We carry urgent spares to pump stations and radio masts that vans can't reach. We want a heavy-lift multirotor cargo drone, flown by remote control by a crew of one or two.

1. Volume: 20 aircraft a year.
2. Payload: 10 kg, in a packed case up to 180 mm wide, 140 mm high and 120 mm deep, strapped down under cover.
3. Endurance: about 14 minutes (0.23 h) of hover with full payload.
4. Take-off mass with full payload: 45 kg at most.
5. Take-off space: it must start from a 3 x 3 m pad, rotors included.
6. Transport: it stands on its own legs on a 1.5 x 1.5 m van floor, under a 900 mm shelf. One person makes it ready for the van, and ready to fly again, without tools, and nothing may come loose to be lost.
7. Batteries: 12-cell lithium packs, 44.4 V, to suit our chargers. They are changed in the field without tools.
8. Faults: with full payload, the loss of one motor or of one battery must still leave enough lift and power for a controlled landing.
9. Landing: with full payload on concrete, no lasting damage at 0.5 m/s. At 1 m/s it may need inspection and repair, but must keep hold of its cargo and batteries.
10. Safety: the crew can disconnect the batteries by hand and stop all motors by radio.
11. Environment: dry weather, 0 to 40 °C, landing on grass, gravel and concrete.
12. Repair: a damaged motor, controller or propeller can be changed in our workshop without replacing the arm.
13. Cost: 9,000 euros at most to build, batteries included.

---

**Deciding the layout**

1. **Weight to lift.** My budget is 25 kg ready to fly: 17 kg empty and 8 kg of packs. Aluminium and ABS parts may bring that to about 28.5 kg, an estimate still to be weighed. I therefore size for 38.5 kg with cargo: 38.5 x 9.81 = 378 N, or 63 N an arm in hover. I expect 177 N from an arm at full torque, 2.8 times its share.

2. **Two rotors on each arm.** Six single rotors would be simpler. If one stops, the opposite one must idle to keep balance, and four carry 378 / 4 = 94 N each. One of these motors gives about 88 N at its peak torque, which it holds for some ten seconds, and 88 x 2.5 / 4 = 55 N at its rated torque. Twelve 750 mm propellers in one ring, 50 mm apart, need a radius of 400 / sin 15° = 1,545 mm and span 3.84 m, too wide for the pad. Six coaxial pairs at 800 mm radius span 2 x (800 + 375) = 2,350 mm. The two rotors of a pair turn opposite ways.

3. **Direct drive.** Hover asks about 1.4 N·m a rotor; the motor is rated at 2.5 and peaks at 4. At 100 rpm/V it reaches 4,440 rpm unloaded, against about 2,000 in hover, so no reducer is needed. If one motor stops, its partner needs about 2 x 1.4 = 2.8 N·m. That is over its rating and under its peak, so the other arms take some of the load while the crew lands. Each motor is a bought stator and magnet ring on a turned base and bell. Two 6901 bearings carry the 12 mm shaft: the one next to the bell takes thrust both ways, the other floats.

4. **Two packs in parallel.** Two 16 Ah packs hold 2 x 16 x 44.4 = 1,421 Wh. Hover at an estimated 5,100 W for 14 minutes uses 1,190 Wh, or 84%. One large pack would fail the battery-loss need. With two, the survivor supplies 115 A through its own 150 A fuse and 180 A plug.

**Folding without loading the lock**

5. **Arms fold down.** Detachable arms would need 36 motor contacts broken at every trip. Sideways folds have a vertical pivot, and wear in it tilts the rotor. I put a level pivot 23.5 mm under the tube's axis, so lift presses the outer half's hood against the inner half's tongue. The moment is 177 N x 0.345 m = 61 N·m. On a 23.5 mm lever that is 2.6 kN in the contact and the 6 mm pivot. The lock pin carries only the arm's weight, on the ground and in the jolt of a landing. Its 8° taper wedges out play.

6. **A brake in the pivot.** A raised arm weighs about 6 N·m on its pivot. A disc spring presses two fibre washers with 1.8 kN. At a friction of 0.3 and a 4.3 mm mean radius they give 2 x 0.3 x 1,800 x 0.0043 = 4.6 N·m, which slows a dropped arm. The price is hand work: the washers are lapped to each fold.

7. **Arm tubes.** They are carbon, 30 x 26 mm. Where the tube leaves the hub's collar, full lift gives 177 x 0.573 = 101 N·m, or 88 MPa on a section modulus of 1,155 mm³. The bore also takes the six motor leads in a 12.5 mm sleeve.

**A hub that cools and a pod that hangs**

8. **Open plate hub.** Two plates stand 44 mm apart, with a collar and an inner clamp for each arm. All twelve controllers are screwed to the 2 mm top plate, which is their heat sink. Dry-weather use allows vents in the bottom plate. That plate is 3 mm because the legs stand between the arm blocks and bend it.

9. **Aluminium for cost.** Carbon plates and a carbon pod would be lighter. The 45 kg limit leaves 6.5 kg over my heavier estimate, so the cost aim decides for laser-cut aluminium plates and a formed ABS pod.

10. **Frames carry the cargo.** ABS skin and its seam should not hold 18 kg. Two bent aluminium frames hang on the forks' screws and carry a plywood floor. Cargo sits at the front, 110 mm ahead of centre; packs sit 84 mm behind it. With cargo they shift the balance (10 x 110 - 7.8 x 84) / 38.5 = 12 mm forward, and without it 23 mm back.

11. **Legs and skids.** Four 20 mm carbon legs splay 20° to skids 616 mm apart. A 1 m/s landing on the skid ends may pull a leg with 1.1 kN. The pinch screw alone can't be trusted with that, so the leg is bonded over 40 mm: 2,513 mm² at 2 MPa holds 5 kN. The skids are 7075 tube, 16 mm with a 3 mm wall.

12. **Leads and signals.** Each controller has a 40 A fuse on the distribution board. Loops in the hub give the motor leads slack for folding. The compass stands on a mast 200 mm above the top plate, away from the heavy currents.

**Making twenty a year**

- Laser-cut sheet: hub plates, tray, pod frames (then bent), floor, bulkhead. No tooling, and changes are free.
- Routed phenolic laminate: side panels and deck, which carry little, and mount plates, which pass on the motors' thrust; their creep under the motor screws must be worked out.
- Milled 6061: collars, clamps, brackets, mounts. Milled 7075: folds, whose socket walls are under 2 mm. Slits are sawn with a 40 mm disc, so each socket leaves it a way in.
- Turned: posts, caps, pins and motor parts; pivots, journals and bell seats are ground.
- Printed PA12: skid tees and plugs.
- Formed ABS: pod halves, with draft and 20 mm edges.
- Bought: tubes, propellers, stators, magnet rings, bearings, controllers, avionics, packs.

**Putting it together**

1. Screw posts, collars, clamps and leg brackets to the bottom plate; add the board and inner tubes.
2. Close with the top plate; fit controllers and side panels.
3. Bond the legs; fit tray and skids before the epoxy cures.
4. Fit frames, floor, straps and bulkhead in the pod's lower half, bond on the upper half, and bolt the pod to its hangers.
5. Lap the washers, join the folds, and pull the leads through.
6. Build each motor on its half of the mount, then close the halves over tube and leads.
7. Fit deck and avionics, check motor directions, then fit propellers.

For service, a lower controller comes out behind its tied side panel. Board fuses are reached by taking off the deck. A motor comes off with its half of the mount.

**Check against the brief**

1. Volume: met; no process here needs a long run.
2. Payload: the case fits the 210 x 167 mm mouth and the 140 mm between strap slots. Lifting 10 kg is to be tested.
3. Endurance: to be tested; 84% of the charge by estimate.
4. Mass: 35 kg by budget, about 38.5 kg by the heavier estimate; met either way against 45 kg, to be weighed.
5. Pad: met, 2,350 mm of 3,000 mm.
6. Transport: met, about 1,190 x 1,320 mm folded on 1,500 x 1,500, and 750 mm high under 900. One person pulls the six lock pins by hand, and they stay in the arms. The blades must first be turned 12° past crosswise.
7. Batteries: met; the 12-cell, 44.4 V packs slide out behind after two plugs and two buckles.
8. Faults: to be tested in tethered flight. With a motor lost, two arms at 55 N leave (378 - 110) / 4 = 67 N for each of the others, within their rated 110 N.
9. Landing: to be tested. At 0.5 m/s I estimate up to 230 MPa in the bottom plate, only 4% under 6061-T6's least yield, 240 MPa, so the plate must be thickened or doubled at the leg brackets. At 1 m/s that plate and the tray probably take a local set beside the screws; the leg bonds in the brackets should hold, but those in the printed tees are only 32 mm deep and must be proved or deepened. The hold on cargo and packs at that speed is still to be worked out.
10. Safety: met in layout by two hand-pulled plugs and a radio stop on all twelve signals; the stop is to be tested.
11. Environment: dry use only. Hub and motors are vented, and the motors' only seals are the bearings' shields. The pod's mouth has no door; one must be fitted, or you must say whether a roof is cover enough. Temperature and landing on grass and gravel, with 52 mm under the pod, are to be tested.
12. Repair: met; all three come off with screws and plugs, and the arm stays. Bonded legs are the exception to easy repair.
13. Cost: not costed; parts and hours must be priced against 9,000 euros. Aluminium plates, the ABS pod and tool-free cutting serve it.

design.py (build123d, millimetres) builds the pieces and their assembly, and ends with product, the parts list, where each made piece names the folder of its shop programs. Part 1 of 3:

FILE: design.py
"""Six-arm coaxial cargo multirotor: twelve direct-drive rotors on arms that fold down, and a cargo pod between fixed skids."""
from functools import cache
from math import atan, atan2, cos, degrees, hypot, radians, sin, sqrt, tan

from build123d import *


# ---------------------------------------------------------------- layout
ARM_Z = 510                                     # height of the arm tubes
ROTOR_R = 800
FOLD_R = 450
ARM_ANGLES = (240, 300, 0, 60, 120, 180)        # the two front arms first
ARM_NAMES = ("front left", "front right", "right", "rear right", "rear left", "left")
BLADE_ANGLES = ((82, 163), (96, 16), (28, 134), (165, 75), (34, 125), (18, 88))     # upper, lower
M3_CLEAR, M4_CLEAR, M5_CLEAR = 3.4, 4.5, 5.3
LEAD_IN = 0.4

# ---------------------------------------------------------------- hub
PLATE_T, HUB_GAP = 2, 44
BOTTOM_T = 3                                    # the legs stand on the bottom plate between the arms' blocks, and bend it in a landing
HUB_SIDE, HUB_ROOT = 185, 195                   # from the centre to the plates' edges
PANEL_AT, PANEL_T, PANEL_PLAY = 182, 1.5, 0.4
ROOT_AT, ROOT_T, ROOT_W, ROOT_D, ROOT_L = 193, 14, 56, 36, 34
SPACER_AT, SPACER_D = 100, 8
PHASE_HOLE_AT, GROMMET_HOLE_D, GROMMET_BORE = 86, 24, 20        # each lead passes with its plug on
FEED_AT, FEED_ANGLE, FEED_PLUG = 46, 15, (16, 8, 28)            # XT60, mated, with its solder hood
FEED_HOLE = (94, -18)                           # takes the supply and signal leads down to a lower controller
WELL_D, WELL_BORE = 116, 112                    # the opening under the deck, over all of the board's plugs and fuses
HUB_VENT_AT, HUB_VENT, HUB_DRAIN_D = (172, 25), (36, 8), 60     # air comes in under the lower controllers and the board
MAIN_HOLE = (22, 135)
BOARD_R, BOARD_T, BOARD_TAB = 60, 2, (96, 84)
BOARD_POST_AT, BOARD_POST_H, POST_D = 50, 10, 6
MAIN_PADS, MAIN_PAD_Y = (-28, -12, 12, 28), 73
TERMINAL, LUG_BARREL, LUG_AXIS = (13, 13, 7), (8, 20), 7
TERMINAL_GRID, TERMINAL_HOLE_D, TERMINAL_PIN = (2.54, 2.54, 5, 5), 1.5, (1.6, 3.5, 0.3)     # 25 square press-fit pins of 10 A each: over the corners, length, tip
SENSOR_Y, SENSOR_SIZE, SENSOR_BORE = 102, (20, 12, 28), 9
XT60_PITCH, XT60_HOLE_D, REGULATOR_SOCKET_X, SENSE_SOCKET_Y = 7.2, 4.5, 6, 44
BRANCH_FUSE_AT, FUSE_PEG_D = 26, 2.4            # a blade fuse in its holder for each controller
VOLTS, HOVER_AMPS, RATED_AMPS = 44.4, 115, 225
DECK_R, DECK_T, DECK_POST_AT, DECK_POST_H = 82, 2, 66, 33
DECK_HOLE, DECK_HOLE_D = (16, -39), 8
ESC_L, ESC_W, ESC_H, ESC_AT, ESC_SCREWS = 74, 38, 16, 131, 62
ESC_SCREW_SEAT, PRESS_NUT_HOLE_D = 7.5, 4.2
ESC_BASE_SCREWS, ESC_THREAD, ESC_TIE_WAY = 40, 7.5, 2
TIE_W, TIE_T = 3, 1
PANEL_SEAT = PANEL_AT - PANEL_T
PANEL_L = 2 * (PANEL_SEAT * tan(radians(30)) - ROOT_W / 2 / cos(radians(30)))       # its ends lie on the root collars
LOWER_ESC_AT = PANEL_SEAT - ESC_W / 2
HUB_BOTTOM = ARM_Z - HUB_GAP / 2 - BOTTOM_T
HUB_FLOOR, HUB_CEILING = ARM_Z - HUB_GAP / 2, ARM_Z + HUB_GAP / 2
HUB_TOP = HUB_CEILING + PLATE_T
DECK_TOP = HUB_TOP + DECK_POST_H + DECK_T

# ---------------------------------------------------------------- mast and avionics
MAST_Y, MAST_D, MAST_L = -62, 4, 150
FOOT_D, FOOT_T, FOOT_H, FOOT_SCREWS, MAST_GRIP = 32, 4, 27, 24, 16
SEAT_D, SEAT_H, SEAT_GRIP = 30, 13, 9
PUCK_D, PUCK_H = 62, 16
PILOT_AT, PILOT_SIZE, DAMPER_H = (0, 17), (44, 90, 15), 6
RADIO_AT, RECEIVER_AT, ARMING_AT, REGULATOR_X = (23, -101), (-57, 6), (54, 12), 19
SEAT_Z = DECK_TOP + FOOT_H - MAST_GRIP + MAST_L - SEAT_GRIP

# ---------------------------------------------------------------- arm tubes and their sockets
TUBE_D, TUBE_BORE, SOCKET_BORE, SOCKET_DEPTH = 30, 26, 30.1, 40
TUBE_START = 118
LUG_L, LUG_W, LUG_H, LUG_FILLET, PINCH_AT = 7, 11, 7.5, 3.2, 4
SLIT_W, SLIT_SAW_D, SLIT_RUN = 1, 40, 8
ROOT_SCREWS, ROOT_PIN = 44, 12
ROOT_THREAD, ROOT_DRILL = 12, 15
CLAMP_AT, CLAMP_T, CLAMP_W, CLAMP_SCREWS, CLAMP_SPOT = 132, 10, 48, 39, (6, 12)
LOOM_D, LOOM_BUSH_L, LOOM_GUIDE = 12.5, 12, 13.5    # the six leads of an arm in their sleeve

# ---------------------------------------------------------------- fold (x along the arm, from FOLD_R)
SLEEVE_D, BAND_D = 34, 35.5
HOOD_BACK, HOOD_FRONT, HOOD_W, HOOD_TOP, HOOD_SKIRT = -8, 11, 40, 30, -13
HEAD_SEAT, BASE_SEAT, FOLD_PLAY, CABLE_BORE, CABLE_EASE = 8, -11, 0.2, 22, 0.8
TONGUE_FACE, TONGUE_W, TONGUE_TOP, TONGUE_R, RAMP = 5, 29.8, 17.5, 4, 3
PIVOT_X, PIVOT_Z, PIVOT_D, KNUCKLE_R, WEB_GAP = 5, -23.5, 6, 6, 0.1
BUSH_D, BUSH_L = 8, 10
# The fibre washers are also the pivot's shims: before they are bonded on, they are lapped until the head slides over them with 0.04 to 0.07 of play, of which the glue takes 0.04
FRICTION_WASHER, DISC_SPRING = (6.2, 11, 1), (5.3, 11, 1.2, 1.45)       # bore, outside, thickness; the spring is 1.55 high when free
BLADE_STAGGER = 12                              # the blades are turned so far past crosswise for folding, and pass over their neighbours
FOLD_RANGE = 91
HEAD_PIN, BASE_PIN, SLEEVE_PIN_D, BASE_LUG_BACK = 26, -27, 2, 7
LOCK_X, LOCK_D, LOCK_BITE, LOCK_TRAVEL = -3, 7, 3.2, 3.5
LOCK_BODY, LOCK_ROOF, LOCK_STEM, LOCK_GUIDE = 6.7, 1.5, 4, 5.1
# The pin's taper wedges on a wall that leans as much, and draws the fold shut; the gap under the knob lets it follow wear
LOCK_TAPER, LOCK_RESERVE, LOCK_PLAY = 8, 0.8, 0.06
LOCK_HOLE_D, STEM_HOLE_D = 7.2, 4.2
KNOB_D, KNOB_NECK, KNOB_H = 7, 5.5, 8
SPRING_D, SPRING_WIRE, SPRING_COILS, SPRING_FREE = 6.6, 0.6, 3, 10
HOOD_HOLES, HOOD_HOLE_D, HOOD_SIDE_HOLE = (15.5, 26.5), 2, (-4, 21)
LOCK_Z = TONGUE_TOP - LOCK_BITE
SPRING_L = HOOD_TOP - LOCK_ROOF - LOCK_Z - LOCK_BODY

# ---------------------------------------------------------------- motor mount (x along the arm, from the rotor axis)
MOUNT_BACK, MOUNT_SEAT, MOUNT_NOSE, MOUNT_W, MOUNT_H, NOSE_R = -77, -40, 46, 47, 20, 4
NOSE_RECESS, NOSE_RECESS_R = 38, 4.2            # between the two ears, whose screws stand just outside the motors' rims
SADDLE_END, SADDLE_R, SADDLE_FLANGE, SADDLE_GAP = -37, 18.5, 8, 0.4
SADDLE_SCREWS, SADDLE_SCREW_Y, SADDLE_SPOT_D, SADDLE_SPOT_Z, MOUNT_PIN = (-71, -46), 19, 6.5, 6, -58.5
WINDOW_L, WINDOW_Y, WINDOW_R = 14, 8, 3.5
CHAMBER, CHAMBER_W, CHAMBER_R, MOUNT_FLOOR, MOUNT_WAY_W = (-34, 35), 41, 4.5, 3, 22
SIDE_SLOT_AT, SIDE_SLOT, SIDE_SLOT_R = -20, (20, 12), 4
CAP_R, CAP_FLANGE, CAP_FILLET = 17.5, 6, 5.2
COVER_T, COVER_LIP, COVER_BACK = 2, 0.5, -36
ADAPTER_W, ADAPTER_T, ADAPTER_R = 44, 9, 3
MOUNT_BORE = 22                                 # through adapter, plate and floor
MOTOR_Z = MOUNT_H / 2 + COVER_T + ADAPTER_T

# ---------------------------------------------------------------- motor (z from its mounting face)
MOTOR_D, MOTOR_H, BASE_T = 86, 38, 4.5
MOTOR_PCD, SHOULDER_D, STATOR_Z, HUB_D, HUB_H = 42, 50, 8.5, 34, 29.5
BEARING_BORE, BEARING_D, BEARING_W, BEARING_LAND = 12, 24, 6, 21.5              # 6901
# The upper bearing lies between a shoulder and a circlip and takes the thrust both ways; the lower one floats
FLOATING_Z, FIXED_Z, CIRCLIP = 0.3, 20.5, (20.4, 25.2, 1.2)                     # DIN 472 24: bore, groove, thickness
STATOR_D, STATOR_H, SLOTS, YOKE_D, END_TURN = 78, 12, 36, 61, 3
YOKE_T, CORE_HUB_T, SPOKES, SPOKE_W = 2, 1.5, 6, 2.5
BOSS_Z = FIXED_Z + BEARING_W
RING_Z, RING_T, MAGNETS, MAGNET_T = 5.2, 1.5, 42, 2
BELL_Z, BELL_RIM_Z, BELL_BOSS_D, PROP_SEAT_D, PROP_SEAT_Z = 31, 34, 15, 30, 43
GROOVE_W, GROOVE_DEPTH = 0.6, 0.4
VENTS, BASE_VENT, BELL_VENT = 6, (33, 10, 26), (29, 15, 16)                     # radius, width, arc
SHAFT_HEAD_D, SHAFT_HEAD_T, PILOT_D, PILOT_H, SHAFT_BORE = 16, 2, 10, 6, (6, 24)
WASHER_D, WASHER_T = 15, 2
GLUE = 0.04
PROP_PCD, PROP_HUB_D, PROP_HUB_T, PROP_CAP_D, PROP_CAP_T, DOME_D, DOME_H = 22, 36, 8, 30, 3, 14, 11
# radius, chord, leading edge ahead of and above the centre, thickness, pitch angle
BLADE = ((10, 28, 14, 0, 6.5, 0), (26, 28, 14, 0.5, 6.2, 2), (46, 37, 16, 2.5, 6, 10), (72, 55, 21, 4.5, 6, 19),
         (105, 68, 25, 6, 6, 21), (150, 68, 25, 6, 5.5, 16), (220, 57, 21, 6, 4.5, 11), (290, 43, 16, 6, 3.2, 8),
         (340, 31, 11, 6, 2.2, 7), (364, 22, 6, 6, 1.6, 6), (375, 10, -2, 5.5, 1, 6))

# ---------------------------------------------------------------- landing gear and tray
SKID_X, SKID_D, SKID_WALL, SKID_L = 308, 16, 3, 690
FOAM_D, FOAM_BORE, FOAM_L, MID_FOAM_D = 28, 15.5, 100, 25
LEG_D, LEG_BORE, LEG_Y, SPLAY, LEG_SEAT = 20, 17, 55, 20, 10
BRACKET_W, BRACKET_L, BRACKET_T, BRACKET_D, BRACKET_SOCKET, BRACKET_SCREWS = 26, 48, 12, 25, 38, 36
TEE_D, TEE_L, TEE_SOCKET_D, TEE_H, TEE_EAR, TEE_SCREW = 23, 38, 25, 42, (10, 24), (15, 17)
PRINT_PLAY, PRINT_SLIT = 0.2, 2
TRAY_W, TRAY_L, TRAY_T, TRAY_TOP = 388, 208, 4, 322
TRAY_CLAMP_D, TRAY_CLAMP_H, TRAY_SCREW_IN, TRAY_EAR, TRAY_NOTCH_W = 29, 8, 26, 19, 24
TRAY_TAB, TRAY_EAR_W = (16, 5), 10
TRAY_PIN_X = -TRAY_CLAMP_H / 2 * tan(radians(SPLAY))
SKID_Z = FOAM_D / 2
LEG_SPAN = (HUB_BOTTOM - SKID_Z) / cos(radians(SPLAY))
LEG_L = LEG_SPAN - 2 * LEG_SEAT


def leg_x(z):
    return SKID_X - (z - SKID_Z) * tan(radians(SPLAY))


# ---------------------------------------------------------------- pod
POD_WALL, POD_SEAM, POD_EDGE_R = 2.2, 150, 20
POD_ROOF, POD_FLOOR = 268, 52
LOWER_WALL_MORE = 0.1                           # the shallower half thins less in forming
POD_PLAN = (-322, 250, 46, 120)                 # front, rear and their corner radii at the seam
# each half: where it ends; its half width at the seam, half way and there; its plan there
POD_UPPER = (POD_ROOF, (177, 162, 128), (-246, 210, 36, 84))
POD_LOWER = (POD_FLOOR, (177, 162, 124), (-276, 190, 36, 84))
MOUTH_W, MOUTH_TOP, MOUTH_SILL = 210, 241, 74
# Screws beside the mouth take the catch and hinges of a door, which is not fitted: x, and the distance from the seam
UPPER_DOOR_SCREWS, LOWER_DOOR_SCREWS = ((118, 9),), ((118, 9), (-95, 84), (95, 84))
STRIP_L, STRIP_LEG, STRIP_T, STRIP_R, STRIP_BEND = 330, 9, 2, 18, 16
STRIP_AT, STRIP_LEAN = (174.05, -70, -3), 9     # where its bend starts, from the seam
HANGER_X, HANGER_Y, HANGER_SIZE, HANGER_SCREWS = 97, 65, (64, 20, 28), 12
HANGER_POCKET_X, HANGER_POCKET = 20, (20, 16, 24)
EYE_W, EYE_T, EYE_L, EYE_Z = 14, 6, 16, 280
FORK_FOOT, FORK_H, FORK_SCREWS = (34, 20, 3), 19, 25
BACKING = (36, 14, 5)
FRAME_W, FRAME_T, FRAME_FLANGE, FRAME_SCREWS, FRAME_LINTEL = 230, 2.5, 22, 14, 248
FLOOR_Y, FLOOR_T, FLOOR_R = (-274, 184), 6, (20, 40)                            # level with the sill
BULKHEAD_T, BULKHEAD_GAP, BULKHEAD_W = 1.5, 0.5, 340        # it passes between the seam strips
HATCH_TOP = 205                                 # the packs slide in from behind, through an opening as wide as the mouth
PLUGS, PLUG_SIZE = ((-5, 222, 327), (5, 240, 345)), (24, 14, 36)
PACK_SIZE, PACK_LEADS = (95, 200, 88), (26, 12, 125)                            # plus and minus from the middle, and their height
FUSE_AT, FUSE_SIZE = (264, 200), (22, 24, 50)
CARGO_Y, CARGO_STRAP_L = -110, 140
STRAP_X, STRAP_W, STRAP_T, STRAP_SLOT = 50, 25, 1.2, (28, 5)
FRAME_Z, FRAME_H = POD_FLOOR + POD_WALL, POD_ROOF - POD_FLOOR - 2 * POD_WALL
FLOOR_Z = MOUTH_SILL - FLOOR_T
PACK_FRONT = FLOOR_Y[1] - PACK_SIZE[1]
PACK_Y = PACK_FRONT + PACK_SIZE[1] / 2
BULKHEAD_Y = PACK_FRONT - STRAP_SLOT[1]

UP = (Align.CENTER, Align.CENTER, Align.MIN)
DOWN = (Align.CENTER, Align.CENTER, Align.MAX)
ALONG_X, ALONG_Y = (0, 90, 0), (90, 0, 0)
SIGNS = (-1, 1)


def polar(r, angle, across=0):
    """The point r out along angle, and across to the left of that line."""
    a = radians(angle)
    return r * cos(a) - across * sin(a), r * sin(a) + across * cos(a)


def four(radius):
    return [polar(radius, 45 + 90 * k) for k in range(4)]


def corners(x, y):
    return [(sx * x, sy * y) for sx in SIGNS for sy in SIGNS]


def turned(*outline):
    """The solid that an outline of (radius, z) gives about Z."""
    with BuildPart() as part:
        with BuildSketch(Plane.XZ):
            Polygon(*outline, align=None)
        revolve(axis=Axis.Z)
    return part.part


# ================================================================ hub
SIDE_ANGLES = [a - 30 for a in ARM_ANGLES]
ROOT_HOLES = [polar(ROOT_AT - ROOT_T / 2, a, s * ROOT_SCREWS / 2) for a in ARM_ANGLES for s in SIGNS]
CLAMP_HOLES = [polar(CLAMP_AT, a, s * CLAMP_SCREWS / 2) for a in ARM_ANGLES for s in SIGNS]
SPACER_HOLES = [polar(SPACER_AT, a) for a in SIDE_ANGLES]
ESC_HOLES = [polar(ESC_AT, a, s * ESC_SCREWS / 2) for a in SIDE_ANGLES for s in SIGNS]
LOWER_ESC_HOLES = [polar(LOWER_ESC_AT, a, s * ESC_BASE_SCREWS / 2) for a in SIDE_ANGLES for s in SIGNS]
FEED_ANGLES = [a + s * FEED_ANGLE for a in SIDE_ANGLES for s in SIGNS]
DECK_POSTS = [polar(DECK_POST_AT, a) for a in (60, 120, 240, 300)]
BOARD_POSTS = [polar(BOARD_POST_AT, a) for a in ARM_ANGLES]
BRACKET_HOLES = [(x, y + s * BRACKET_SCREWS / 2) for x, y in corners(leg_x(HUB_BOTTOM), LEG_Y) for s in SIGNS]
MAIN_HOLES = [(s * MAIN_HOLE[0], MAIN_HOLE[1]) for s in SIGNS]
LEAD_HOLES = [polar(PHASE_HOLE_AT, a) for a in ARM_ANGLES] + [polar(FEED_HOLE[0], a, FEED_HOLE[1]) for a in SIDE_ANGLES]
FOOT_HOLES = [(x, MAST_Y + y) for x, y in four(FOOT_SCREWS / 2)]


def hub_plate(thickness, holes, vented=False):
    """What both hub plates share, with further holes as {diameter: places}."""
    with BuildPart() as part:
        with BuildSketch() as sketch:
            RegularPolygon(HUB_SIDE, 6, major_radius=False)
            RegularPolygon(HUB_ROOT, 6, major_radius=False, rotation=30, mode=Mode.INTERSECT)
            fillet(sketch.vertices(), 4)
            for a in SIDE_ANGLES * vented:
                with Locations(*[polar(HUB_VENT_AT[0], a, s * HUB_VENT_AT[1]) for s in SIGNS]):
                    SlotOverall(*HUB_VENT, rotation=a + 90, mode=Mode.SUBTRACT)
            for d, places in [(M4_CLEAR, ROOT_HOLES), (M3_CLEAR, CLAMP_HOLES + SPACER_HOLES), *holes.items()]:
                with Locations(*places):
                    Circle(d / 2, mode=Mode.SUBTRACT)
        extrude(amount=thickness)
    return part.part


def make_bottom_plate():
    return hub_plate(BOTTOM_T, {M3_CLEAR: BOARD_POSTS, M4_CLEAR: BRACKET_HOLES, GROMMET_HOLE_D: MAIN_HOLES, HUB_DRAIN_D: [(0, 0)]}, vented=True)


def make_top_plate():
    """Also the heat sink of all twelve controllers, which are screwed to its two faces on thermal paste."""
    return hub_plate(PLATE_T, {M3_CLEAR: DECK_POSTS + LOWER_ESC_HOLES, PRESS_NUT_HOLE_D: ESC_HOLES, WELL_D: [(0, 0)], GROMMET_HOLE_D: LEAD_HOLES})


def make_side_panel():
    """A hatch: its tie draws it against the collars, and the controller behind it comes out this way."""
    with BuildPart() as part:
        with BuildSketch():
            Rectangle(PANEL_L, HUB_GAP - PANEL_PLAY)
            with Locations(*[(0, s * HUB_GAP / 2) for s in SIGNS]):
                RectangleRounded(TIE_W + 2.6, 2 * ESC_TIE_WAY, 1.1, mode=Mode.SUBTRACT)
        extrude(amount=PANEL_T)
    return part.part


def make_deck():
    with BuildPart() as part:
        with BuildSketch() as sketch:
            RegularPolygon(DECK_R, 12, major_radius=False, rotation=15)
            fillet(sketch.vertices(), 6)
            with Locations(*DECK_POSTS, *FOOT_HOLES):
                Circle(M3_CLEAR / 2, mode=Mode.SUBTRACT)
            with Locations(*[(s * DECK_HOLE[0], DECK_HOLE[1]) for s in SIGNS]):
                Circle(DECK_HOLE_D / 2, mode=Mode.SUBTRACT)
        extrude(amount=DECK_T)
    return part.part


POST_THREAD, POST_DRILL = 9, 11


def post(d, height):
    """A round post with M3 in both ends; a short one is tapped through."""
    with BuildPart() as part:
        Cylinder(d / 2, height, align=UP)
        chamfer(part.edges().filter_by(GeomType.CIRCLE), 0.3)
        if height < 2 * POST_DRILL:
            Cylinder(1.5, height, align=UP, mode=Mode.SUBTRACT)
        else:
            with Locations(Location(), Location((0, 0, height), (180, 0, 0))):
                add(tapped(3, POST_THREAD, POST_DRILL), mode=Mode.SUBTRACT)
    return part.part


def tapped(d, thread, drilled):
    """A blind tapped hole that runs up from z = 0, with its drilled end."""
    core = {3: 2.5, 4: 3.3}[d] / 2
    return turned((0, 0), (d / 2, 0), (d / 2, thread), (core, thread), (core, drilled), (0, drilled + core * tan(radians(20))))


def make_hub_spacer():
    return post(SPACER_D, HUB_GAP)


def make_deck_post():
    return post(POST_D, DECK_POST_H)


def make_board_post():
    return post(POST_D, BOARD_POST_H)


def make_power_board():
    with BuildPart() as part:
        with BuildSketch():
            RegularPolygon(BOARD_R, 12, major_radius=False, rotation=15)
            Rectangle(*BOARD_TAB, align=(Align.CENTER, Align.MIN))
            with Locations(*BOARD_POSTS):
                Circle(1.6, mode=Mode.SUBTRACT)
            with Locations(*[polar(FEED_AT + s * XT60_PITCH / 2, a) for a in FEED_ANGLES for s in SIGNS]):
                Circle(XT60_HOLE_D / 2, mode=Mode.SUBTRACT)
            with Locations(*[polar(BRANCH_FUSE_AT, a) for a in FEED_ANGLES]):
                Circle(FUSE_PEG_D / 2, mode=Mode.SUBTRACT)
            with Locations(*[(x, MAIN_PAD_Y) for x in MAIN_PADS]), GridLocations(*TERMINAL_GRID):
                Circle(TERMINAL_HOLE_D / 2, mode=Mode.SUBTRACT)
        extrude(amount=BOARD_T)
    return part.part


def make_mast_foot():
    with BuildPart() as part:
        add(turned((0, 0), (FOOT_D / 2, 0), (FOOT_D / 2, FOOT_T), (6.5, FOOT_T), (4, FOOT_H), (0, FOOT_H)))
        with Locations((0, 0, FOOT_H)):
            Hole(MAST_D / 2 + 0.05, MAST_GRIP)
        with Locations(*four(FOOT_SCREWS / 2)):
            Cylinder(1.5, FOOT_T, align=UP, mode=Mode.SUBTRACT)
    return part.part


def make_antenna_seat():
    with BuildPart() as part:
        add(turned((0, 0), (4.5, 0), (6, 5), (SEAT_D / 2, SEAT_H - 3), (SEAT_D / 2, SEAT_H), (0, SEAT_H)))
        Cylinder(MAST_D / 2 + 0.05, SEAT_GRIP, align=UP, mode=Mode.SUBTRACT)
    return part.part


# ================================================================ slit sockets for the tubes
def socket(d, length, band_d, lug_back=0):
    """The outside of a tube socket along +X."""
    lug_x = length - lug_back - LUG_L
    with BuildPart() as part:
        with BuildSketch(Plane.YZ):
            Circle(d / 2)
        extrude(amount=lug_x)
        with BuildSketch(Plane.YZ.offset(lug_x)) as lug:
            Circle(band_d / 2)
            Rectangle(LUG_W, band_d / 2 + LUG_H, align=(Align.CENTER, Align.MAX))
            fillet([v for v in lug.vertices() if abs(abs(v.X) - LUG_W / 2) < 0.01 and v.Y > -band_d / 2], LUG_FILLET)
            fillet(lug.vertices().group_by(Axis.Y)[0], 1)
        extrude(amount=LUG_L)
        if lug_back:
            with BuildSketch(Plane.YZ.offset(length)):
                Circle(d / 2)
            extrude(amount=-lug_back)
    return part.part


def slit_height(bore):
    """Where the saw's centre runs: its rim cuts 4 into the bore."""
    return -(bore / 2 - 4 + SLIT_SAW_D / 2)


def socket_room(bore, depth, length, band_d, lug_back=0):
    """What is cut from that socket: bore, lead-in, slit, and the pinch screw's hole, clear on +Y and tapped on -Y."""
    lug_x = length - lug_back - LUG_L / 2
    with BuildPart() as part:
        r = bore / 2
        add(turned((0, length - depth), (r, length - depth), (r, length - LEAD_IN), (r + LEAD_IN, length), (0, length)), rotation=ALONG_X)
        with BuildSketch(Plane.XZ):
            SlotCenterPoint((length + 5, slit_height(bore)), (length - lug_back - SLIT_RUN, slit_height(bore)), SLIT_SAW_D)
        extrude(amount=SLIT_W / 2, both=True)
        with Locations((lug_x, 0, -band_d / 2 - PINCH_AT)):
            Cylinder(1.5, LUG_W, rotation=ALONG_Y)
            Cylinder(M3_CLEAR / 2, LUG_W / 2, rotation=ALONG_Y, align=DOWN)
    return part.part


def make_root_collar():
    with BuildPart() as part:
        Box(ROOT_T, ROOT_W, HUB_GAP, align=(Align.MAX, Align.CENTER, Align.CENTER))
        add(socket(ROOT_D, ROOT_L, ROOT_D))
        add(socket_room(SOCKET_BORE, ROOT_L + ROOT_T, ROOT_L, ROOT_D), mode=Mode.SUBTRACT)
        with Locations(*[Location((-ROOT_T / 2, y, z), (180 * (z > 0), 0, 0)) for y, z in corners(ROOT_SCREWS / 2, HUB_GAP / 2)]):
            add(tapped(4, ROOT_THREAD, ROOT_DRILL), mode=Mode.SUBTRACT)
        with Locations((ROOT_PIN, 0, 0)):
            Cylinder(1.5, ROOT_D, rotation=ALONG_Y, align=DOWN, mode=Mode.SUBTRACT)
    return part.part


def make_root_clamp():
    """A slit block that is screwed to both plates; a key reaches its pinch screw through the top plate"""
    r, top, side = SOCKET_BORE / 2, HUB_GAP / 2, CLAMP_SCREWS / 2
    with BuildPart() as part:
        Box(CLAMP_W, HUB_GAP, CLAMP_T)
        add(turned((0, -CLAMP_T / 2), (r, -CLAMP_T / 2), (r, CLAMP_T / 2 - LEAD_IN), (r + LEAD_IN, CLAMP_T / 2), (0, CLAMP_T / 2)), mode=Mode.SUBTRACT)
        Box(CLAMP_W, SLIT_W, CLAMP_T, align=(Align.MIN, Align.CENTER, Align.CENTER), mode=Mode.SUBTRACT)
        with Locations(*[Location((-side, s * top, 0), (s * 90, 0, 0)) for s in SIGNS]):
            add(tapped(3, POST_THREAD, POST_DRILL), mode=Mode.SUBTRACT)
        with Locations(Location((side, top, 0), ALONG_Y)):
            Cylinder(CLAMP_SPOT[0] / 2, CLAMP_SPOT[1], align=UP, mode=Mode.SUBTRACT)
            Cylinder(M3_CLEAR / 2, top, align=UP, mode=Mode.SUBTRACT)
            Cylinder(1.5, HUB_GAP, align=UP, mode=Mode.SUBTRACT)
    return part.part


# ================================================================ fold
HEAD_L = HEAD_SEAT + SOCKET_DEPTH - HOOD_FRONT
BASE_FACE = HOOD_BACK - FOLD_PLAY
BASE_L = SOCKET_DEPTH + BASE_FACE - BASE_SEAT
WEB_Z = PIVOT_Z + KNUCKLE_R + WEB_GAP
HOOD_INSIDE = TONGUE_W + FOLD_PLAY
KNUCKLE_W = HOOD_INSIDE - 2 * FRICTION_WASHER[2]
LOCK_R, LOCK_SLOPE = (LOCK_D - LOCK_PLAY) / 2, tan(radians(LOCK_TAPER))
LOCK_HOLE_X = LOCK_X + LOCK_R - FOLD_PLAY * LOCK_SLOPE - LOCK_HOLE_D / 2 / cos(radians(LOCK_TAPER))


def cable_way():
    """The bore through a half of the fold, along -Z from its face, eased where the leads bend over its edge."""
    r = CABLE_BORE / 2
    return turned((0, 0), (r + CABLE_EASE, 0), (r, -CABLE_EASE), (r, BASE_SEAT - HOOD_FRONT), (0, BASE_SEAT - HOOD_FRONT))


def make_fold_base():
    """The inner half: a socket, the tongue that lift presses on, and the knuckle."""
    with BuildPart() as part:
        with BuildSketch(Plane.YZ.offset(BASE_FACE)) as tongue:
            with Locations((0, TONGUE_TOP)):
                Rectangle(TONGUE_W, TONGUE_TOP - PIVOT_Z - KNUCKLE_R, align=(Align.CENTER, Align.MAX))
            fillet(tongue.vertices().group_by(Axis.Y)[-1], TONGUE_R)
        extrude(amount=TONGUE_FACE - BASE_FACE)
        with BuildSketch(Plane.XZ):
            top, bottom, nose, heel = PIVOT_Z + KNUCKLE_R, PIVOT_Z - KNUCKLE_R, PIVOT_X + KNUCKLE_R, PIVOT_X - KNUCKLE_R
            with BuildLine():
                Polyline((PIVOT_X, top), (BASE_FACE, top), (BASE_FACE, bottom + heel - BASE_FACE), (heel, bottom), (nose, bottom), (nose, PIVOT_Z))
                CenterArc((PIVOT_X, PIVOT_Z), KNUCKLE_R, 0, 90)
            make_face()
            with Locations((PIVOT_X, PIVOT_Z)):
                Circle(BUSH_D / 2, mode=Mode.SUBTRACT)
        extrude(amount=KNUCKLE_W / 2, both=True)
        with BuildSketch(Plane.XZ):             # the ramp that lifts the lock pin
            Polygon((TONGUE_FACE - RAMP, TONGUE_TOP), (TONGUE_FACE, TONGUE_TOP - RAMP), (TONGUE_FACE, TONGUE_TOP), align=None)
        extrude(amount=TONGUE_W / 2, both=True, mode=Mode.SUBTRACT)
        with Locations(Location((BASE_FACE, 0, 0), (0, 0, 180))):
            add(socket(SLEEVE_D, BASE_L, BAND_D, BASE_LUG_BACK))
            add(socket_room(SOCKET_BORE, SOCKET_DEPTH, BASE_L, BAND_D, BASE_LUG_BACK), mode=Mode.SUBTRACT)
        with Locations(Location((TONGUE_FACE, 0, 0), (0, 90, 0))):
            add(cable_way(), mode=Mode.SUBTRACT)
        with Locations((LOCK_HOLE_X, 0, TONGUE_TOP)):
            Cylinder(LOCK_HOLE_D / 2, 20, rotation=(0, LOCK_TAPER, 0), mode=Mode.SUBTRACT)
        with Locations((BASE_PIN, 0, 0)):
            Cylinder(SLEEVE_PIN_D / 2, BAND_D, rotation=ALONG_Y, mode=Mode.SUBTRACT)
    return part.part


def make_fold_head():
    """The outer half: a hood that shuts over the tongue, two pivot lugs, and a socket."""
    with BuildPart() as part:
        with BuildSketch(Plane.XZ):
            with Locations((HOOD_BACK, HOOD_SKIRT)):
                Rectangle(HOOD_FRONT - HOOD_BACK, HOOD_TOP - HOOD_SKIRT, align=Align.MIN)
            with Locations((PIVOT_X, PIVOT_Z)):
                Rectangle(2 * KNUCKLE_R, HOOD_SKIRT - PIVOT_Z, align=(Align.CENTER, Align.MIN))
                Circle(KNUCKLE_R)
                Circle(PIVOT_D / 2, mode=Mode.SUBTRACT)
        extrude(amount=HOOD_W / 2, both=True)
        with BuildSketch(Plane.YZ.offset(HOOD_BACK)):
            with Locations((0, TONGUE_TOP + FOLD_PLAY)):
                RectangleRounded(HOOD_INSIDE, 60, TONGUE_R - 0.5, align=(Align.CENTER, Align.MAX))
        extrude(amount=TONGUE_FACE - HOOD_BACK, mode=Mode.SUBTRACT)
        with Locations((0, 0, WEB_Z)):
            Box(2 * HOOD_FRONT, HOOD_INSIDE, 20, align=DOWN, mode=Mode.SUBTRACT)
        with Locations((HOOD_FRONT, 0, 0)):
            add(socket(SLEEVE_D, HEAD_L, BAND_D))
            add(socket_room(SOCKET_BORE, SOCKET_DEPTH, HEAD_L, BAND_D), mode=Mode.SUBTRACT)
        with Locations(Location((TONGUE_FACE, 0, 0), (0, -90, 0))):
            add(cable_way(), mode=Mode.SUBTRACT)
        with Locations((LOCK_X, 0, 0)):
            Cylinder(LOCK_D / 2, HOOD_TOP - LOCK_ROOF, align=UP, mode=Mode.SUBTRACT)
            Cylinder(STEM_HOLE_D / 2, HOOD_TOP, align=UP, mode=Mode.SUBTRACT)
        with Locations((HEAD_PIN, 0, 0)):
            Cylinder(SLEEVE_PIN_D / 2, BAND_D, rotation=ALONG_Y, mode=Mode.SUBTRACT)
        with Locations(*[(0, s * HOOD_HOLES[0], HOOD_HOLES[1]) for s in SIGNS]):
            Cylinder(HOOD_HOLE_D / 2, 2 * HOOD_FRONT, rotation=ALONG_X, mode=Mode.SUBTRACT)
        with Locations(*[(HOOD_SIDE_HOLE[0], s * HOOD_W / 2, HOOD_SIDE_HOLE[1]) for s in SIGNS]):
            Cylinder(HOOD_HOLE_D / 2, 8, rotation=ALONG_Y, mode=Mode.SUBTRACT)
    return part.part


PIVOT_PLAY, PIVOT_HEAD, PIVOT_FLATS, PIVOT_THREAD = 0.04, (10, 2), 8, 5
PIVOT_SHANK, PIVOT_L = HOOD_W - 1, HOOD_W + 9
PIVOT_RELIEF, THREAD_RELIEF = (5.7, 1), (3.8, 1.6)      # wheel and threading tool run out in them


def make_pivot_pin(stock=0):
    """A shoulder bolt, hardened and ground; stock is what the lathe leaves on its shank."""
    r, head, thread = (PIVOT_D - PIVOT_PLAY) / 2, PIVOT_HEAD[0] / 2, PIVOT_THREAD / 2
    with BuildPart() as part:
        add(turned((0, PIVOT_HEAD[1]), (head, PIVOT_HEAD[1]), (head, 0), (r + stock, 0), (r + stock, r + stock - thread - PIVOT_SHANK),
                   (thread, -PIVOT_SHANK), (thread, LEAD_IN - PIVOT_L), (thread - LEAD_IN, -PIVOT_L), (0, -PIVOT_L)))
        for z, (d, width) in ((0, PIVOT_RELIEF), (-PIVOT_SHANK, THREAD_RELIEF)):
            with BuildSketch(Plane.XY.offset(z)):
                Circle(PIVOT_D)
                Circle(d / 2, mode=Mode.SUBTRACT)
            extrude(amount=-width, mode=Mode.SUBTRACT)
        Box(PIVOT_FLATS, 2 * head, 2 * PIVOT_L, mode=Mode.INTERSECT)
    return part.part


def make_pivot_bush():
    """Bonded, so that the knuckle is under no standing stress and the seat is sealed."""
    r = (BUSH_D - GLUE) / 2
    return turned((PIVOT_D / 2, 0), (r, 0), (r, BUSH_L - 0.3), (r - 0.3, BUSH_L), (PIVOT_D / 2, BUSH_L))


LOCK_NOSE, LOCK_THREAD = 0.6, 6
LOCK_CONE = LOCK_BITE + FOLD_PLAY
LOCK_STOP = HOOD_TOP - LOCK_ROOF - LOCK_TRAVEL - LOCK_Z
KNOB_Z = HOOD_TOP + LOCK_RESERVE
LOCK_L = KNOB_Z - LOCK_Z + LOCK_THREAD
LOCK_RELIEF = (2.2, 1.2)                        # lets the knob run down onto its shoulder


def make_lock_pin():
    tip, guide, stem, shoulder = LOCK_R - (LOCK_CONE - LOCK_NOSE) * LOCK_SLOPE, LOCK_GUIDE / 2, LOCK_STEM / 2, LOCK_L - LOCK_THREAD
    neck, thread = LOCK_RELIEF[0] / 2, shoulder + LOCK_RELIEF[1]
    return turned((0, 0), (tip - LOCK_NOSE, 0), (tip, LOCK_NOSE), (LOCK_R, LOCK_CONE), (LOCK_R, LOCK_BODY), (guide, LOCK_BODY), (guide, LOCK_STOP), (stem, LOCK_STOP),
                  (stem, shoulder), (neck, shoulder), (neck, thread), (1.5, thread), (1.5, LOCK_L - LEAD_IN), (1.5 - LEAD_IN, LOCK_L), (0, LOCK_L))


def make_lock_knob():
    r, neck = KNOB_D / 2, KNOB_NECK / 2
    return turned((1.5, 0), (neck, 0), (neck, 2.5), (r, 3.5), (r, KNOB_H - 0.5), (r - 0.5, KNOB_H), (1.5, KNOB_H))


def make_lock_spring():
    return turned((SPRING_D / 2 - SPRING_WIRE, 0), (SPRING_D / 2, 0), (SPRING_D / 2, SPRING_L), (SPRING_D / 2 - SPRING_WIRE, SPRING_L))


# ================================================================ motor mount
SADDLE_HOLES = [(x, s * SADDLE_SCREW_Y) for x in SADDLE_SCREWS for s in SIGNS]
NOSE_HOLES = [(MOUNT_NOSE - NOSE_R, s * (MOUNT_W / 2 - NOSE_R)) for s in SIGNS]
MOTOR_HOLES = four(MOTOR_PCD / 2)
CHAMBER_H = MOUNT_H / 2 - MOUNT_FLOOR


def mount_plan(back, lip=0):
    """The outline of frame and plate, with two ears at the nose and the motor's holes."""
    with BuildSketch() as plan:
        with Locations((back, 0)):
            Rectangle(MOUNT_NOSE + lip - back, MOUNT_W + 2 * lip, align=(Align.MIN, Align.CENTER))
        with Locations((NOSE_RECESS + lip, 0)):
            RectangleRounded(30, MOUNT_W - 4 * NOSE_R - 2 * lip, NOSE_RECESS_R - lip, align=(Align.MIN, Align.CENTER), mode=Mode.SUBTRACT)
        fillet(plan.vertices().group_by(Axis.X)[-1], NOSE_R + lip - 0.5)
        Circle(MOUNT_BORE / 2, mode=Mode.SUBTRACT)
        with Locations(*MOTOR_HOLES):
            Circle(M4_CLEAR / 2, mode=Mode.SUBTRACT)
    return plan.sketch


def mount_half(saddle, flange, nose_hole):
    """A saddle on the tube and a shallow pan; the motor is screwed down on the pan from inside. Two halves meet at their ears, and shut over the leads."""
    with BuildPart() as part:
        extrude(Plane.YZ.offset(MOUNT_BACK) * saddle, SADDLE_END - MOUNT_BACK, dir=(1, 0, 0))
        extrude(mount_plan(SADDLE_END), MOUNT_H / 2)
        with Locations((NOSE_RECESS, 0, 0)):
            Box(NOSE_RECESS - MOUNT_BACK, MOUNT_W, SADDLE_GAP, align=(Align.MAX, Align.CENTER, Align.MIN), mode=Mode.SUBTRACT)
        with Locations((MOUNT_SEAT, 0, 0)):
            Cylinder(TUBE_D / 2, MOUNT_SEAT - MOUNT_BACK, rotation=ALONG_X, align=DOWN, mode=Mode.SUBTRACT)
        with BuildSketch():
            with Locations((sum(CHAMBER) / 2, 0)):
                RectangleRounded(CHAMBER[1] - CHAMBER[0], CHAMBER_W, CHAMBER_R)
            Rectangle(-MOUNT_SEAT, MOUNT_WAY_W, align=(Align.MAX, Align.CENTER))
        extrude(amount=CHAMBER_H, mode=Mode.SUBTRACT)
        with BuildSketch(Plane.XZ):
            with Locations((SIDE_SLOT_AT, 0)):
                RectangleRounded(*SIDE_SLOT, SIDE_SLOT_R)
        extrude(amount=MOUNT_W / 2, both=True, mode=Mode.SUBTRACT)
        with BuildSketch(Plane.XY.offset(flange)):
            with Locations(*[(MOUNT_PIN, s * (WINDOW_Y + 15)) for s in SIGNS]):
                RectangleRounded(WINDOW_L, 30, WINDOW_R)
        extrude(amount=SADDLE_R, mode=Mode.SUBTRACT)
        with Locations(*NOSE_HOLES):
            Cylinder(nose_hole / 2, MOUNT_H, mode=Mode.SUBTRACT)
    return part.part


def make_motor_mount():
    """The upper half."""
    with BuildSketch() as saddle:
        with BuildLine():
            half = MOUNT_W / 2
            lean = atan2(SADDLE_FLANGE, half) + atan2(sqrt(half ** 2 + SADDLE_FLANGE ** 2 - SADDLE_R ** 2), SADDLE_R)
            y, z = polar(SADDLE_R, degrees(lean))
            Polyline((-y, z), (-half, SADDLE_FLANGE), (-half, SADDLE_GAP), (half, SADDLE_GAP), (half, SADDLE_FLANGE), (y, z))
            ThreePointArc((y, z), (0, SADDLE_R), (-y, z))
        make_face()
    with BuildPart() as part:
        add(mount_half(saddle.sketch, SADDLE_FLANGE, M3_CLEAR))
        with Locations(*[(x, y, SADDLE_SPOT_Z) for x, y in SADDLE_HOLES]):
            Cylinder(SADDLE_SPOT_D / 2, SADDLE_R, align=UP, mode=Mode.SUBTRACT)
            Cylinder(M3_CLEAR / 2, SADDLE_SPOT_Z, align=DOWN, mode=Mode.SUBTRACT)
        with Locations((MOUNT_PIN, 0, 0)):
            Cylinder(1.5, SADDLE_R, align=UP, mode=Mode.SUBTRACT)
    return part.part


def make_mount_cap():
    """The lower half, drawn with its motor's face up."""
    with BuildSketch() as saddle:
        Circle(CAP_R)
        Rectangle(MOUNT_W, 2 * CAP_FLANGE)
        split(bisect_by=Plane.ZX.offset(SADDLE_GAP))
        fillet([v for v in saddle.vertices() if abs(v.Y - CAP_FLANGE) < 0.01 and abs(v.X) < CAP_R], CAP_FILLET)
    with BuildPart() as part:
        add(mount_half(saddle.sketch, CAP_FLANGE, 3))
        with Locations(*SADDLE_HOLES):
            Cylinder(1.5, CAP_R, align=UP, mode=Mode.SUBTRACT)
    return part.part


def make_mount_plate():
    with BuildPart() as part:
        with BuildSketch() as sketch:
            add(mount_plan(COVER_BACK, COVER_LIP))
            fillet(sketch.vertices().group_by(Axis.X)[0], 3)
            with Locations(*NOSE_HOLES):
                Circle(M3_CLEAR / 2, mode=Mode.SUBTRACT)
        extrude(amount=COVER_T)
    return part.part


def make_motor_adapter():
    """A spacer, which makes room for the motor's leads."""
    with BuildPart() as part:
        with BuildSketch():
            RectangleRounded(ADAPTER_W, ADAPTER_W, ADAPTER_R)
            Circle(MOUNT_BORE / 2, mode=Mode.SUBTRACT)
            with Locations(*MOTOR_HOLES):
                Circle(M4_CLEAR / 2, mode=Mode.SUBTRACT)
        extrude(amount=-ADAPTER_T)
    return part.part


# ================================================================ motor
def vents(radius, width, arc):
    with BuildSketch() as sketch:
        for k in range(VENTS):
            with BuildLine(mode=Mode.PRIVATE) as path:
                CenterArc((0, 0), radius, k * 360 / VENTS - arc / 2, arc)
            SlotArc(path.line.edge(), width)
    return sketch.sketch


def grooved_rim(z):
    """The outline of a fine groove in the motor's rim, upward from z."""
    r = MOTOR_D / 2
    return (r, z), (r - GROOVE_DEPTH, z), (r - GROOVE_DEPTH, z + GROOVE_W), (r, z + GROOVE_W)


BASE_GROOVE_Z, BELL_GROOVE_Z, RIM_CHAMFER = 2.4, 35.4, 0.8
SEAT_FIT = 0.01                                 # K7 on the fixed bearing, H7 on the floating one
CIRCLIP_GROOVE, LAND_Z = CIRCLIP[2] + 0.1, BEARING_W + 2 * FLOATING_Z


def make_motor_base():
    r, hub, land, groove = MOTOR_D / 2, (HUB_D - GLUE) / 2, BEARING_LAND / 2, CIRCLIP[1] / 2
    tight, free = (BEARING_D - SEAT_FIT) / 2, (BEARING_D + SEAT_FIT) / 2
    with BuildPart() as part:
        add(turned((free + 0.3, 0), (r - RIM_CHAMFER, 0), (r, RIM_CHAMFER), *grooved_rim(BASE_GROOVE_Z), (r, BASE_T), (SHOULDER_D / 2, BASE_T),
                   (SHOULDER_D / 2, STATOR_Z), (hub, STATOR_Z), (hub, HUB_H - 0.5), (hub - 0.5, HUB_H), (tight + 0.3, HUB_H), (tight, HUB_H - 0.3),
                   (tight, BOSS_Z + CIRCLIP_GROOVE), (groove, BOSS_Z + CIRCLIP_GROOVE), (groove, BOSS_Z), (tight, BOSS_Z),
                   (tight, FIXED_Z), (land, FIXED_Z), (land, LAND_Z), (free, LAND_Z), (free, 0.3)))
        extrude(vents(*BASE_VENT), BASE_T, mode=Mode.SUBTRACT)
        with Locations(*four(MOTOR_PCD / 2)):
            Cylinder(2, STATOR_Z, align=UP, mode=Mode.SUBTRACT)
    return part.part


def make_bell():
    """With its shaft and magnet ring on, it is balanced to G2.5 by dabs of putty inside the spigot."""
    r, spigot, bore, head = MOTOR_D / 2, MOTOR_D / 2 - RING_T - GLUE / 2, BEARING_BORE / 2, SHAFT_HEAD_D / 2 + 0.1
    with BuildPart() as part:
        add(turned((bore, BOSS_Z), (BELL_BOSS_D / 2, BOSS_Z), (BELL_BOSS_D / 2, BELL_Z), (spigot - LEAD_IN, BELL_Z), (spigot, BELL_Z + LEAD_IN),
                   (spigot, BELL_RIM_Z), (r, BELL_RIM_Z), *grooved_rim(BELL_GROOVE_Z), (r, MOTOR_H - RIM_CHAMFER), (r - RIM_CHAMFER, MOTOR_H),
                   (PROP_SEAT_D / 2, MOTOR_H), (PROP_SEAT_D / 2, PROP_SEAT_Z), (head, PROP_SEAT_Z), (head, PROP_SEAT_Z - SHAFT_HEAD_T),
                   (bore + LEAD_IN, PROP_SEAT_Z - SHAFT_HEAD_T), (bore, PROP_SEAT_Z - SHAFT_HEAD_T - LEAD_IN)))
        extrude(vents(*BELL_VENT), MOTOR_H, mode=Mode.SUBTRACT)
        with Locations(*four(PROP_PCD / 2)):
            Cylinder(1.5, PROP_SEAT_Z, align=UP, mode=Mode.SUBTRACT)
    return part.part


JOURNAL_FIT, BELL_FIT, SHAFT_THREAD, SHAFT_DRILL = 0.005, 0.03, 10, 13      # k5 in the bearings, s6 in the bell
SET_BACK = 0.3                                  # of the shaft's foot and head: its screw draws bell, inner rings and spacer tight, and the propeller lies on the bell
SPACER_Z = FLOATING_Z + BEARING_W
SPACER_L, SPACER_BORE, SPACER_COLLAR = FIXED_Z - SPACER_Z, BEARING_BORE + 0.1, (BEARING_LAND - 1, 4)
SHAFT_RELIEF = (11.8, SPACER_Z + 1, FIXED_Z - 1)        # between the journals
JOURNAL_D, BELL_SEAT_D = BEARING_BORE + JOURNAL_FIT, BEARING_BORE + BELL_FIT
SHAFT_FOOT, SHAFT_HEAD_Z, WHEEL_RELIEF = FLOATING_Z + SET_BACK, PROP_SEAT_Z - SHAFT_HEAD_T, 1       # the wheel runs out under the head
BELL_SEAT = (BOSS_Z + 1, BOSS_Z + 2, SHAFT_HEAD_Z - WHEEL_RELIEF)       # where its lead-in starts, and its two ends


def make_motor_shaft(stock=0):
    """Its journals and the bell's seat are ground in one holding; stock is what the lathe leaves on them."""
    journal, seat, head, pilot = JOURNAL_D / 2 + stock, BELL_SEAT_D / 2 + stock, SHAFT_HEAD_D / 2, PILOT_D / 2 - 0.03
    foot, under, over, top = SHAFT_FOOT, SHAFT_HEAD_Z, PROP_SEAT_Z - SET_BACK, PROP_SEAT_Z + PILOT_H
    lead, start, end = BELL_SEAT
    relief, low, high = SHAFT_RELIEF[0] / 2, *SHAFT_RELIEF[1:]
    with BuildPart() as part:
        add(turned((0, foot), (JOURNAL_D / 2 - LEAD_IN, foot), (journal, foot + LEAD_IN + stock), (journal, low), (relief, low), (relief, high), (journal, high),
                   (journal, lead), (seat, start), (seat, end), (relief, end), (relief, under),
                   (head, under), (head, over), (pilot, over), (pilot, top - LEAD_IN), (pilot - LEAD_IN, top), (0, top)))
        with Locations((0, 0, foot)):
            add(tapped(4, SHAFT_THREAD, SHAFT_DRILL), mode=Mode.SUBTRACT)
        with Locations((0, 0, top)):
            Hole(SHAFT_BORE[0] / 2, SHAFT_BORE[1])
    return part.part

def make_bearing_spacer():
    """Takes the shaft screw's pull from ring to ring. Its collar keeps it in the middle of the base until the shaft finds its lead-in"""
    bore, r, collar = SPACER_BORE / 2, WASHER_D / 2, SPACER_COLLAR[0] / 2
    low, high = (SPACER_L - SPACER_COLLAR[1]) / 2, (SPACER_L + SPACER_COLLAR[1]) / 2
    return turned((bore + LEAD_IN, 0), (r, 0), (r, low), (collar, low), (collar, high), (r, high), (r, SPACER_L), (bore + LEAD_IN, SPACER_L),
                  (bore, SPACER_L - LEAD_IN), (bore, LEAD_IN))


def make_shaft_washer():
    return turned((M4_CLEAR / 2, 0), (WASHER_D / 2, 0), (WASHER_D / 2, WASHER_T), (M4_CLEAR / 2, WASHER_T))


def prop_cap(*crown):
    with BuildPart() as part:
        r = PROP_CAP_D / 2
        add(turned((0, 0), (r, 0), (r, PROP_CAP_T - 0.6), (r - 0.6, PROP_CAP_T), *crown))
        with Locations(*four(PROP_PCD / 2)):
            Cylinder(M3_CLEAR / 2, PROP_CAP_T, align=UP, mode=Mode.SUBTRACT)
    return part.part


def make_prop_cap():
    return prop_cap((0, PROP_CAP_T))


def make_domed_cap():
    r = DOME_D / 2
    return prop_cap((r + 0.5, PROP_CAP_T), (r, DOME_H - 3), (r - 2.5, DOME_H), (0, DOME_H))


# ================================================================ landing gear and tray
def make_leg_bracket():
    """Z runs up the leg, and the slanted top lies under the hub. Packs and cargo hang on this socket, and a landing on the skid's end pulls at it:
    the leg is bonded into its bare bore with epoxy, and the pinch screw and the tray hold it in place until that has cured."""
    length, rise = BRACKET_SOCKET, tan(radians(SPLAY)) * BRACKET_W / 2
    down_the_leg = Location((0, 0, -BRACKET_T), (0, 90, 0))
    with BuildPart() as part:
        with BuildSketch(Plane.XZ):
            Polygon((-BRACKET_W / 2, -BRACKET_T), (BRACKET_W / 2, -BRACKET_T), (BRACKET_W / 2, -rise), (-BRACKET_W / 2, rise), align=None)
        extrude(amount=BRACKET_L / 2, both=True)
        with Locations(down_the_leg):
            add(socket(BRACKET_D, length, BRACKET_D))
            add(socket_room(LEG_D + 0.1, length + BRACKET_T - LEG_SEAT, length, BRACKET_D), mode=Mode.SUBTRACT)
        with Locations(*[(0, s * BRACKET_SCREWS / 2) for s in SIGNS]):
            Cylinder(2, 40, rotation=(0, SPLAY, 0), mode=Mode.SUBTRACT)
    return part.part


def make_skid_tee():
    """Wraps the skid; its two screws draw the slit socket onto leg and skid at once. The leg is bonded in as well, since a landing on the skid's end pulls at it."""
    with BuildPart() as part:
        Cylinder(TEE_D / 2, TEE_L, rotation=ALONG_Y)
        add(turned((0, 0), (TEE_D / 2 - 1, 0), (TEE_SOCKET_D / 2, LEG_SEAT - 2), (TEE_SOCKET_D / 2, TEE_H), (0, TEE_H)))
        with BuildSketch(Plane.YZ):
            RectangleRounded(TEE_L, TEE_EAR[1], 4, align=(Align.CENTER, Align.MIN))
        extrude(amount=TEE_EAR[0] / 2, both=True)
        Cylinder((SKID_D + PRINT_PLAY) / 2, TEE_L, rotation=ALONG_Y, mode=Mode.SUBTRACT)
        r = (LEG_D + PRINT_PLAY) / 2
        add(turned((0, LEG_SEAT), (r, LEG_SEAT), (r, TEE_H - 0.6), (r + 0.6, TEE_H), (0, TEE_H)), mode=Mode.SUBTRACT)
        Box(PRINT_SLIT, TEE_L, TEE_H, align=UP, mode=Mode.SUBTRACT)
        with Locations(*[(0, s * TEE_SCREW[0], TEE_SCREW[1]) for s in SIGNS]):
            Cylinder(M3_CLEAR / 2, TEE_D, rotation=ALONG_X, mode=Mode.SUBTRACT)
            with Locations(*[(s * (TEE_EAR[0] / 2 + 5), 0, 0) for s in SIGNS]):
                Cylinder(3.4, 10, rotation=ALONG_X, mode=Mode.SUBTRACT)
    return part.part


def make_tray_clamp():
    """A slit ring on the slanted leg, with a tab that the tray hangs from. A pin screw goes through it into the leg."""
    with BuildSketch() as ring:
        with Locations((TRAY_PIN_X, 0)):
            SlotCenterToCenter(4, TRAY_CLAMP_D)
        Rectangle(TRAY_EAR + 4, TRAY_EAR_W, align=(Align.MIN, Align.CENTER))
        fillet([v for v in ring.vertices() if abs(abs(v.Y) - TRAY_EAR_W / 2) < 0.01 and v.X < TRAY_EAR], 2.1)
    with BuildPart() as part:
        extrude(ring.sketch, TRAY_CLAMP_H)
        with BuildSketch() as foot:
            add(ring.sketch)
            SlotCenterPoint((-TRAY_SCREW_IN / 2, 0), (0, 0), TRAY_TAB[0])
            fillet([v for v in foot.vertices() if abs(abs(v.Y) - TRAY_TAB[0] / 2) < 0.01 and -TRAY_SCREW_IN + 1 < v.X < 0], 4.2)
        extrude(amount=TRAY_TAB[1])
        Cylinder((LEG_D + 0.1) / 2, 40, rotation=(0, -SPLAY, 0), mode=Mode.SUBTRACT)
        Box(30, SLIT_W, TRAY_CLAMP_H, align=(Align.MIN, Align.CENTER, Align.MIN), mode=Mode.SUBTRACT)
        with Locations((TRAY_EAR, 0, TRAY_CLAMP_H / 2)):
            Cylinder(M3_CLEAR / 2, TRAY_CLAMP_D, rotation=ALONG_Y, mode=Mode.SUBTRACT)
        with Locations((TRAY_PIN_X, 0, TRAY_CLAMP_H / 2)):
            Cylinder(1.5, TRAY_CLAMP_D, rotation=ALONG_Y, mode=Mode.SUBTRACT)
        with Locations((-TRAY_SCREW_IN, 0)):
            Cylinder(M4_CLEAR / 2, TRAY_CLAMP_H, align=UP, mode=Mode.SUBTRACT)
    return part.part


TRAY_HOLES = corners(leg_x(TRAY_TOP) - TRAY_SCREW_IN, LEG_Y)
HANGERS = corners(HANGER_X, HANGER_Y)
HANGER_PATTERN = corners(HANGER_SCREWS / 2, HANGER_SCREWS / 2)
HANGER_HOLES = [(x + u, y + v) for x, y in HANGERS for u, v in HANGER_PATTERN]
FORK_HOLES = [(x + s * FORK_SCREWS / 2, y) for x, y in HANGERS for s in SIGNS]


def make_tray():
    with BuildPart() as part:
        with BuildSketch():
            RectangleRounded(TRAY_W, TRAY_L, 8)
            with Locations(*corners(leg_x(TRAY_TOP) + 5, LEG_Y)):
                SlotCenterToCenter(10, TRAY_NOTCH_W, mode=Mode.SUBTRACT)
            with Locations(*TRAY_HOLES):
                Circle(M4_CLEAR / 2, mode=Mode.SUBTRACT)
            with Locations(*HANGER_HOLES):
                Circle(M3_CLEAR / 2, mode=Mode.SUBTRACT)
        extrude(amount=TRAY_T)
    return part.part


def tube(d, bore, length, holes=()):
    """A tube along +X; holes: (x, angle from +Z toward -Y, screw size) through one wall, for the pin screws that clock it."""
    with BuildPart() as part:
        with BuildSketch(Plane.YZ):
            Circle(d / 2)
            Circle(bore / 2, mode=Mode.SUBTRACT)
        extrude(amount=length)
        for x, angle, size in holes:
            with Locations((x, 0, 0)):
                Cylinder(size / 2 + 0.05, d, rotation=(angle, 0, 0), align=UP, mode=Mode.SUBTRACT)
    return part.part


MID_FOAM_L = 2 * LEG_Y - TEE_L - 1


def make_skid():
    return tube(SKID_D, SKID_D - 2 * SKID_WALL, SKID_L)


def make_skid_foot():
    return tube(FOAM_D, FOAM_BORE, FOAM_L)


def make_skid_sleeve():
    return tube(MID_FOAM_D, FOAM_BORE, MID_FOAM_L)


def make_skid_plug():
    r = SKID_D / 2 - SKID_WALL + 0.02
    return turned((0, -12), (r - 0.8, -12), (r, -11), (r, 0), (9, 0), (9, 6), (6, 9), (0, 9))


# ================================================================ pod
def pod_flank(half, h):
    """Half width and slope of the flank, h from the seam: a parabola through the three widths."""
    end, (a, b, c), _ = half
    step = abs(end - POD_SEAM) / 2
    t, bow = h / step, (a - 2 * b + c) / 2
    return a + (b - a) * t + bow * t * (t - 1), (b - a + bow * (2 * t - 1)) / step


def pod_body(half, wall=0):
    """One half as a solid, or with wall the room in it, which runs on past the seam."""
    height, way = abs(half[0] - POD_SEAM), 1 if half[0] > POD_SEAM else -1
    rates = [(b - a) / height for a, b in zip(POD_PLAN, half[2])]
    low, high = -2 * wall, height - wall
    with BuildPart() as part:
        for h in (low, (low + high) / 2, high):
            width, slope = pod_flank(half, h)
            front, rear, front_r, rear_r = (a + rate * h for a, rate in zip(POD_PLAN, rates))
            front, rear = front + wall * hypot(1, rates[0]), rear - wall * hypot(1, rates[1])
            with BuildSketch(Plane.XY.offset(way * h)) as plan:
                with Locations((0, (front + rear) / 2)):
                    Rectangle(2 * (width - wall * hypot(1, slope)), rear - front)
                fillet(plan.vertices().group_by(Axis.Y)[0], front_r - wall)
                fillet(plan.vertices().group_by(Axis.Y)[-1], rear_r - wall)
        loft()
        fillet(part.faces().sort_by(Axis.Z)[-1 if way > 0 else 0].edges(), POD_EDGE_R - wall)
    return part.part


def on_front(half, places):
    """Places on the slanted front, with z pointing out."""
    way, lean = 1 if half[0] > POD_SEAM else -1, (half[2][0] - POD_PLAN[0]) / abs(half[0] - POD_SEAM)
    return [Location((x, POD_PLAN[0] + lean * h, way * h), (90 - way * degrees(atan(lean)), 0, 0)) for x, h in places]


TOP_HOLES = [Pos(x, y, POD_ROOF - POD_SEAM) for x, y in FORK_HOLES] + on_front(POD_UPPER, UPPER_DOOR_SCREWS)
BOTTOM_HOLES = on_front(POD_LOWER, LOWER_DOOR_SCREWS)


def pod_half(half, mouth_z, hatch_z, holes):
    with BuildPart() as part:
        add(pod_body(half))
        add(pod_body(half, POD_WALL), mode=Mode.SUBTRACT)
        for y, z in zip(POD_PLAN, (mouth_z, hatch_z)):
            with Locations((0, y, 0)):
                Box(MOUTH_W, 200, 2 * abs(z - POD_SEAM), mode=Mode.SUBTRACT)
        with Locations(*holes):
            Cylinder(M3_CLEAR / 2, 4 * POD_WALL, mode=Mode.SUBTRACT)
    return part.part


def make_pod_top():
    return pod_half(POD_UPPER, MOUTH_TOP, HATCH_TOP, TOP_HOLES)


def make_pod_bottom():
    return pod_half(POD_LOWER, MOUTH_SILL, MOUTH_SILL, BOTTOM_HOLES)


def make_seam_strip():
    """Bonded over the seam inside a flank"""
    with BuildPart() as part:
        with BuildSketch(Plane.YZ):
            with BuildLine():
                leg = Line((-STRIP_LEG, STRIP_T / 2), (0, STRIP_T / 2))
                bend = JernArc(leg @ 1, leg % 1, STRIP_R + STRIP_T / 2, STRIP_BEND)
                PolarLine(bend @ 1, STRIP_LEG, STRIP_BEND)
            trace(line_width=STRIP_T)
        extrude(amount=STRIP_L / 2, both=True)
    return part.part


HANGER_TOP = TRAY_TOP - TRAY_T
HANGER_THREAD, HANGER_DRILL = 9, 11
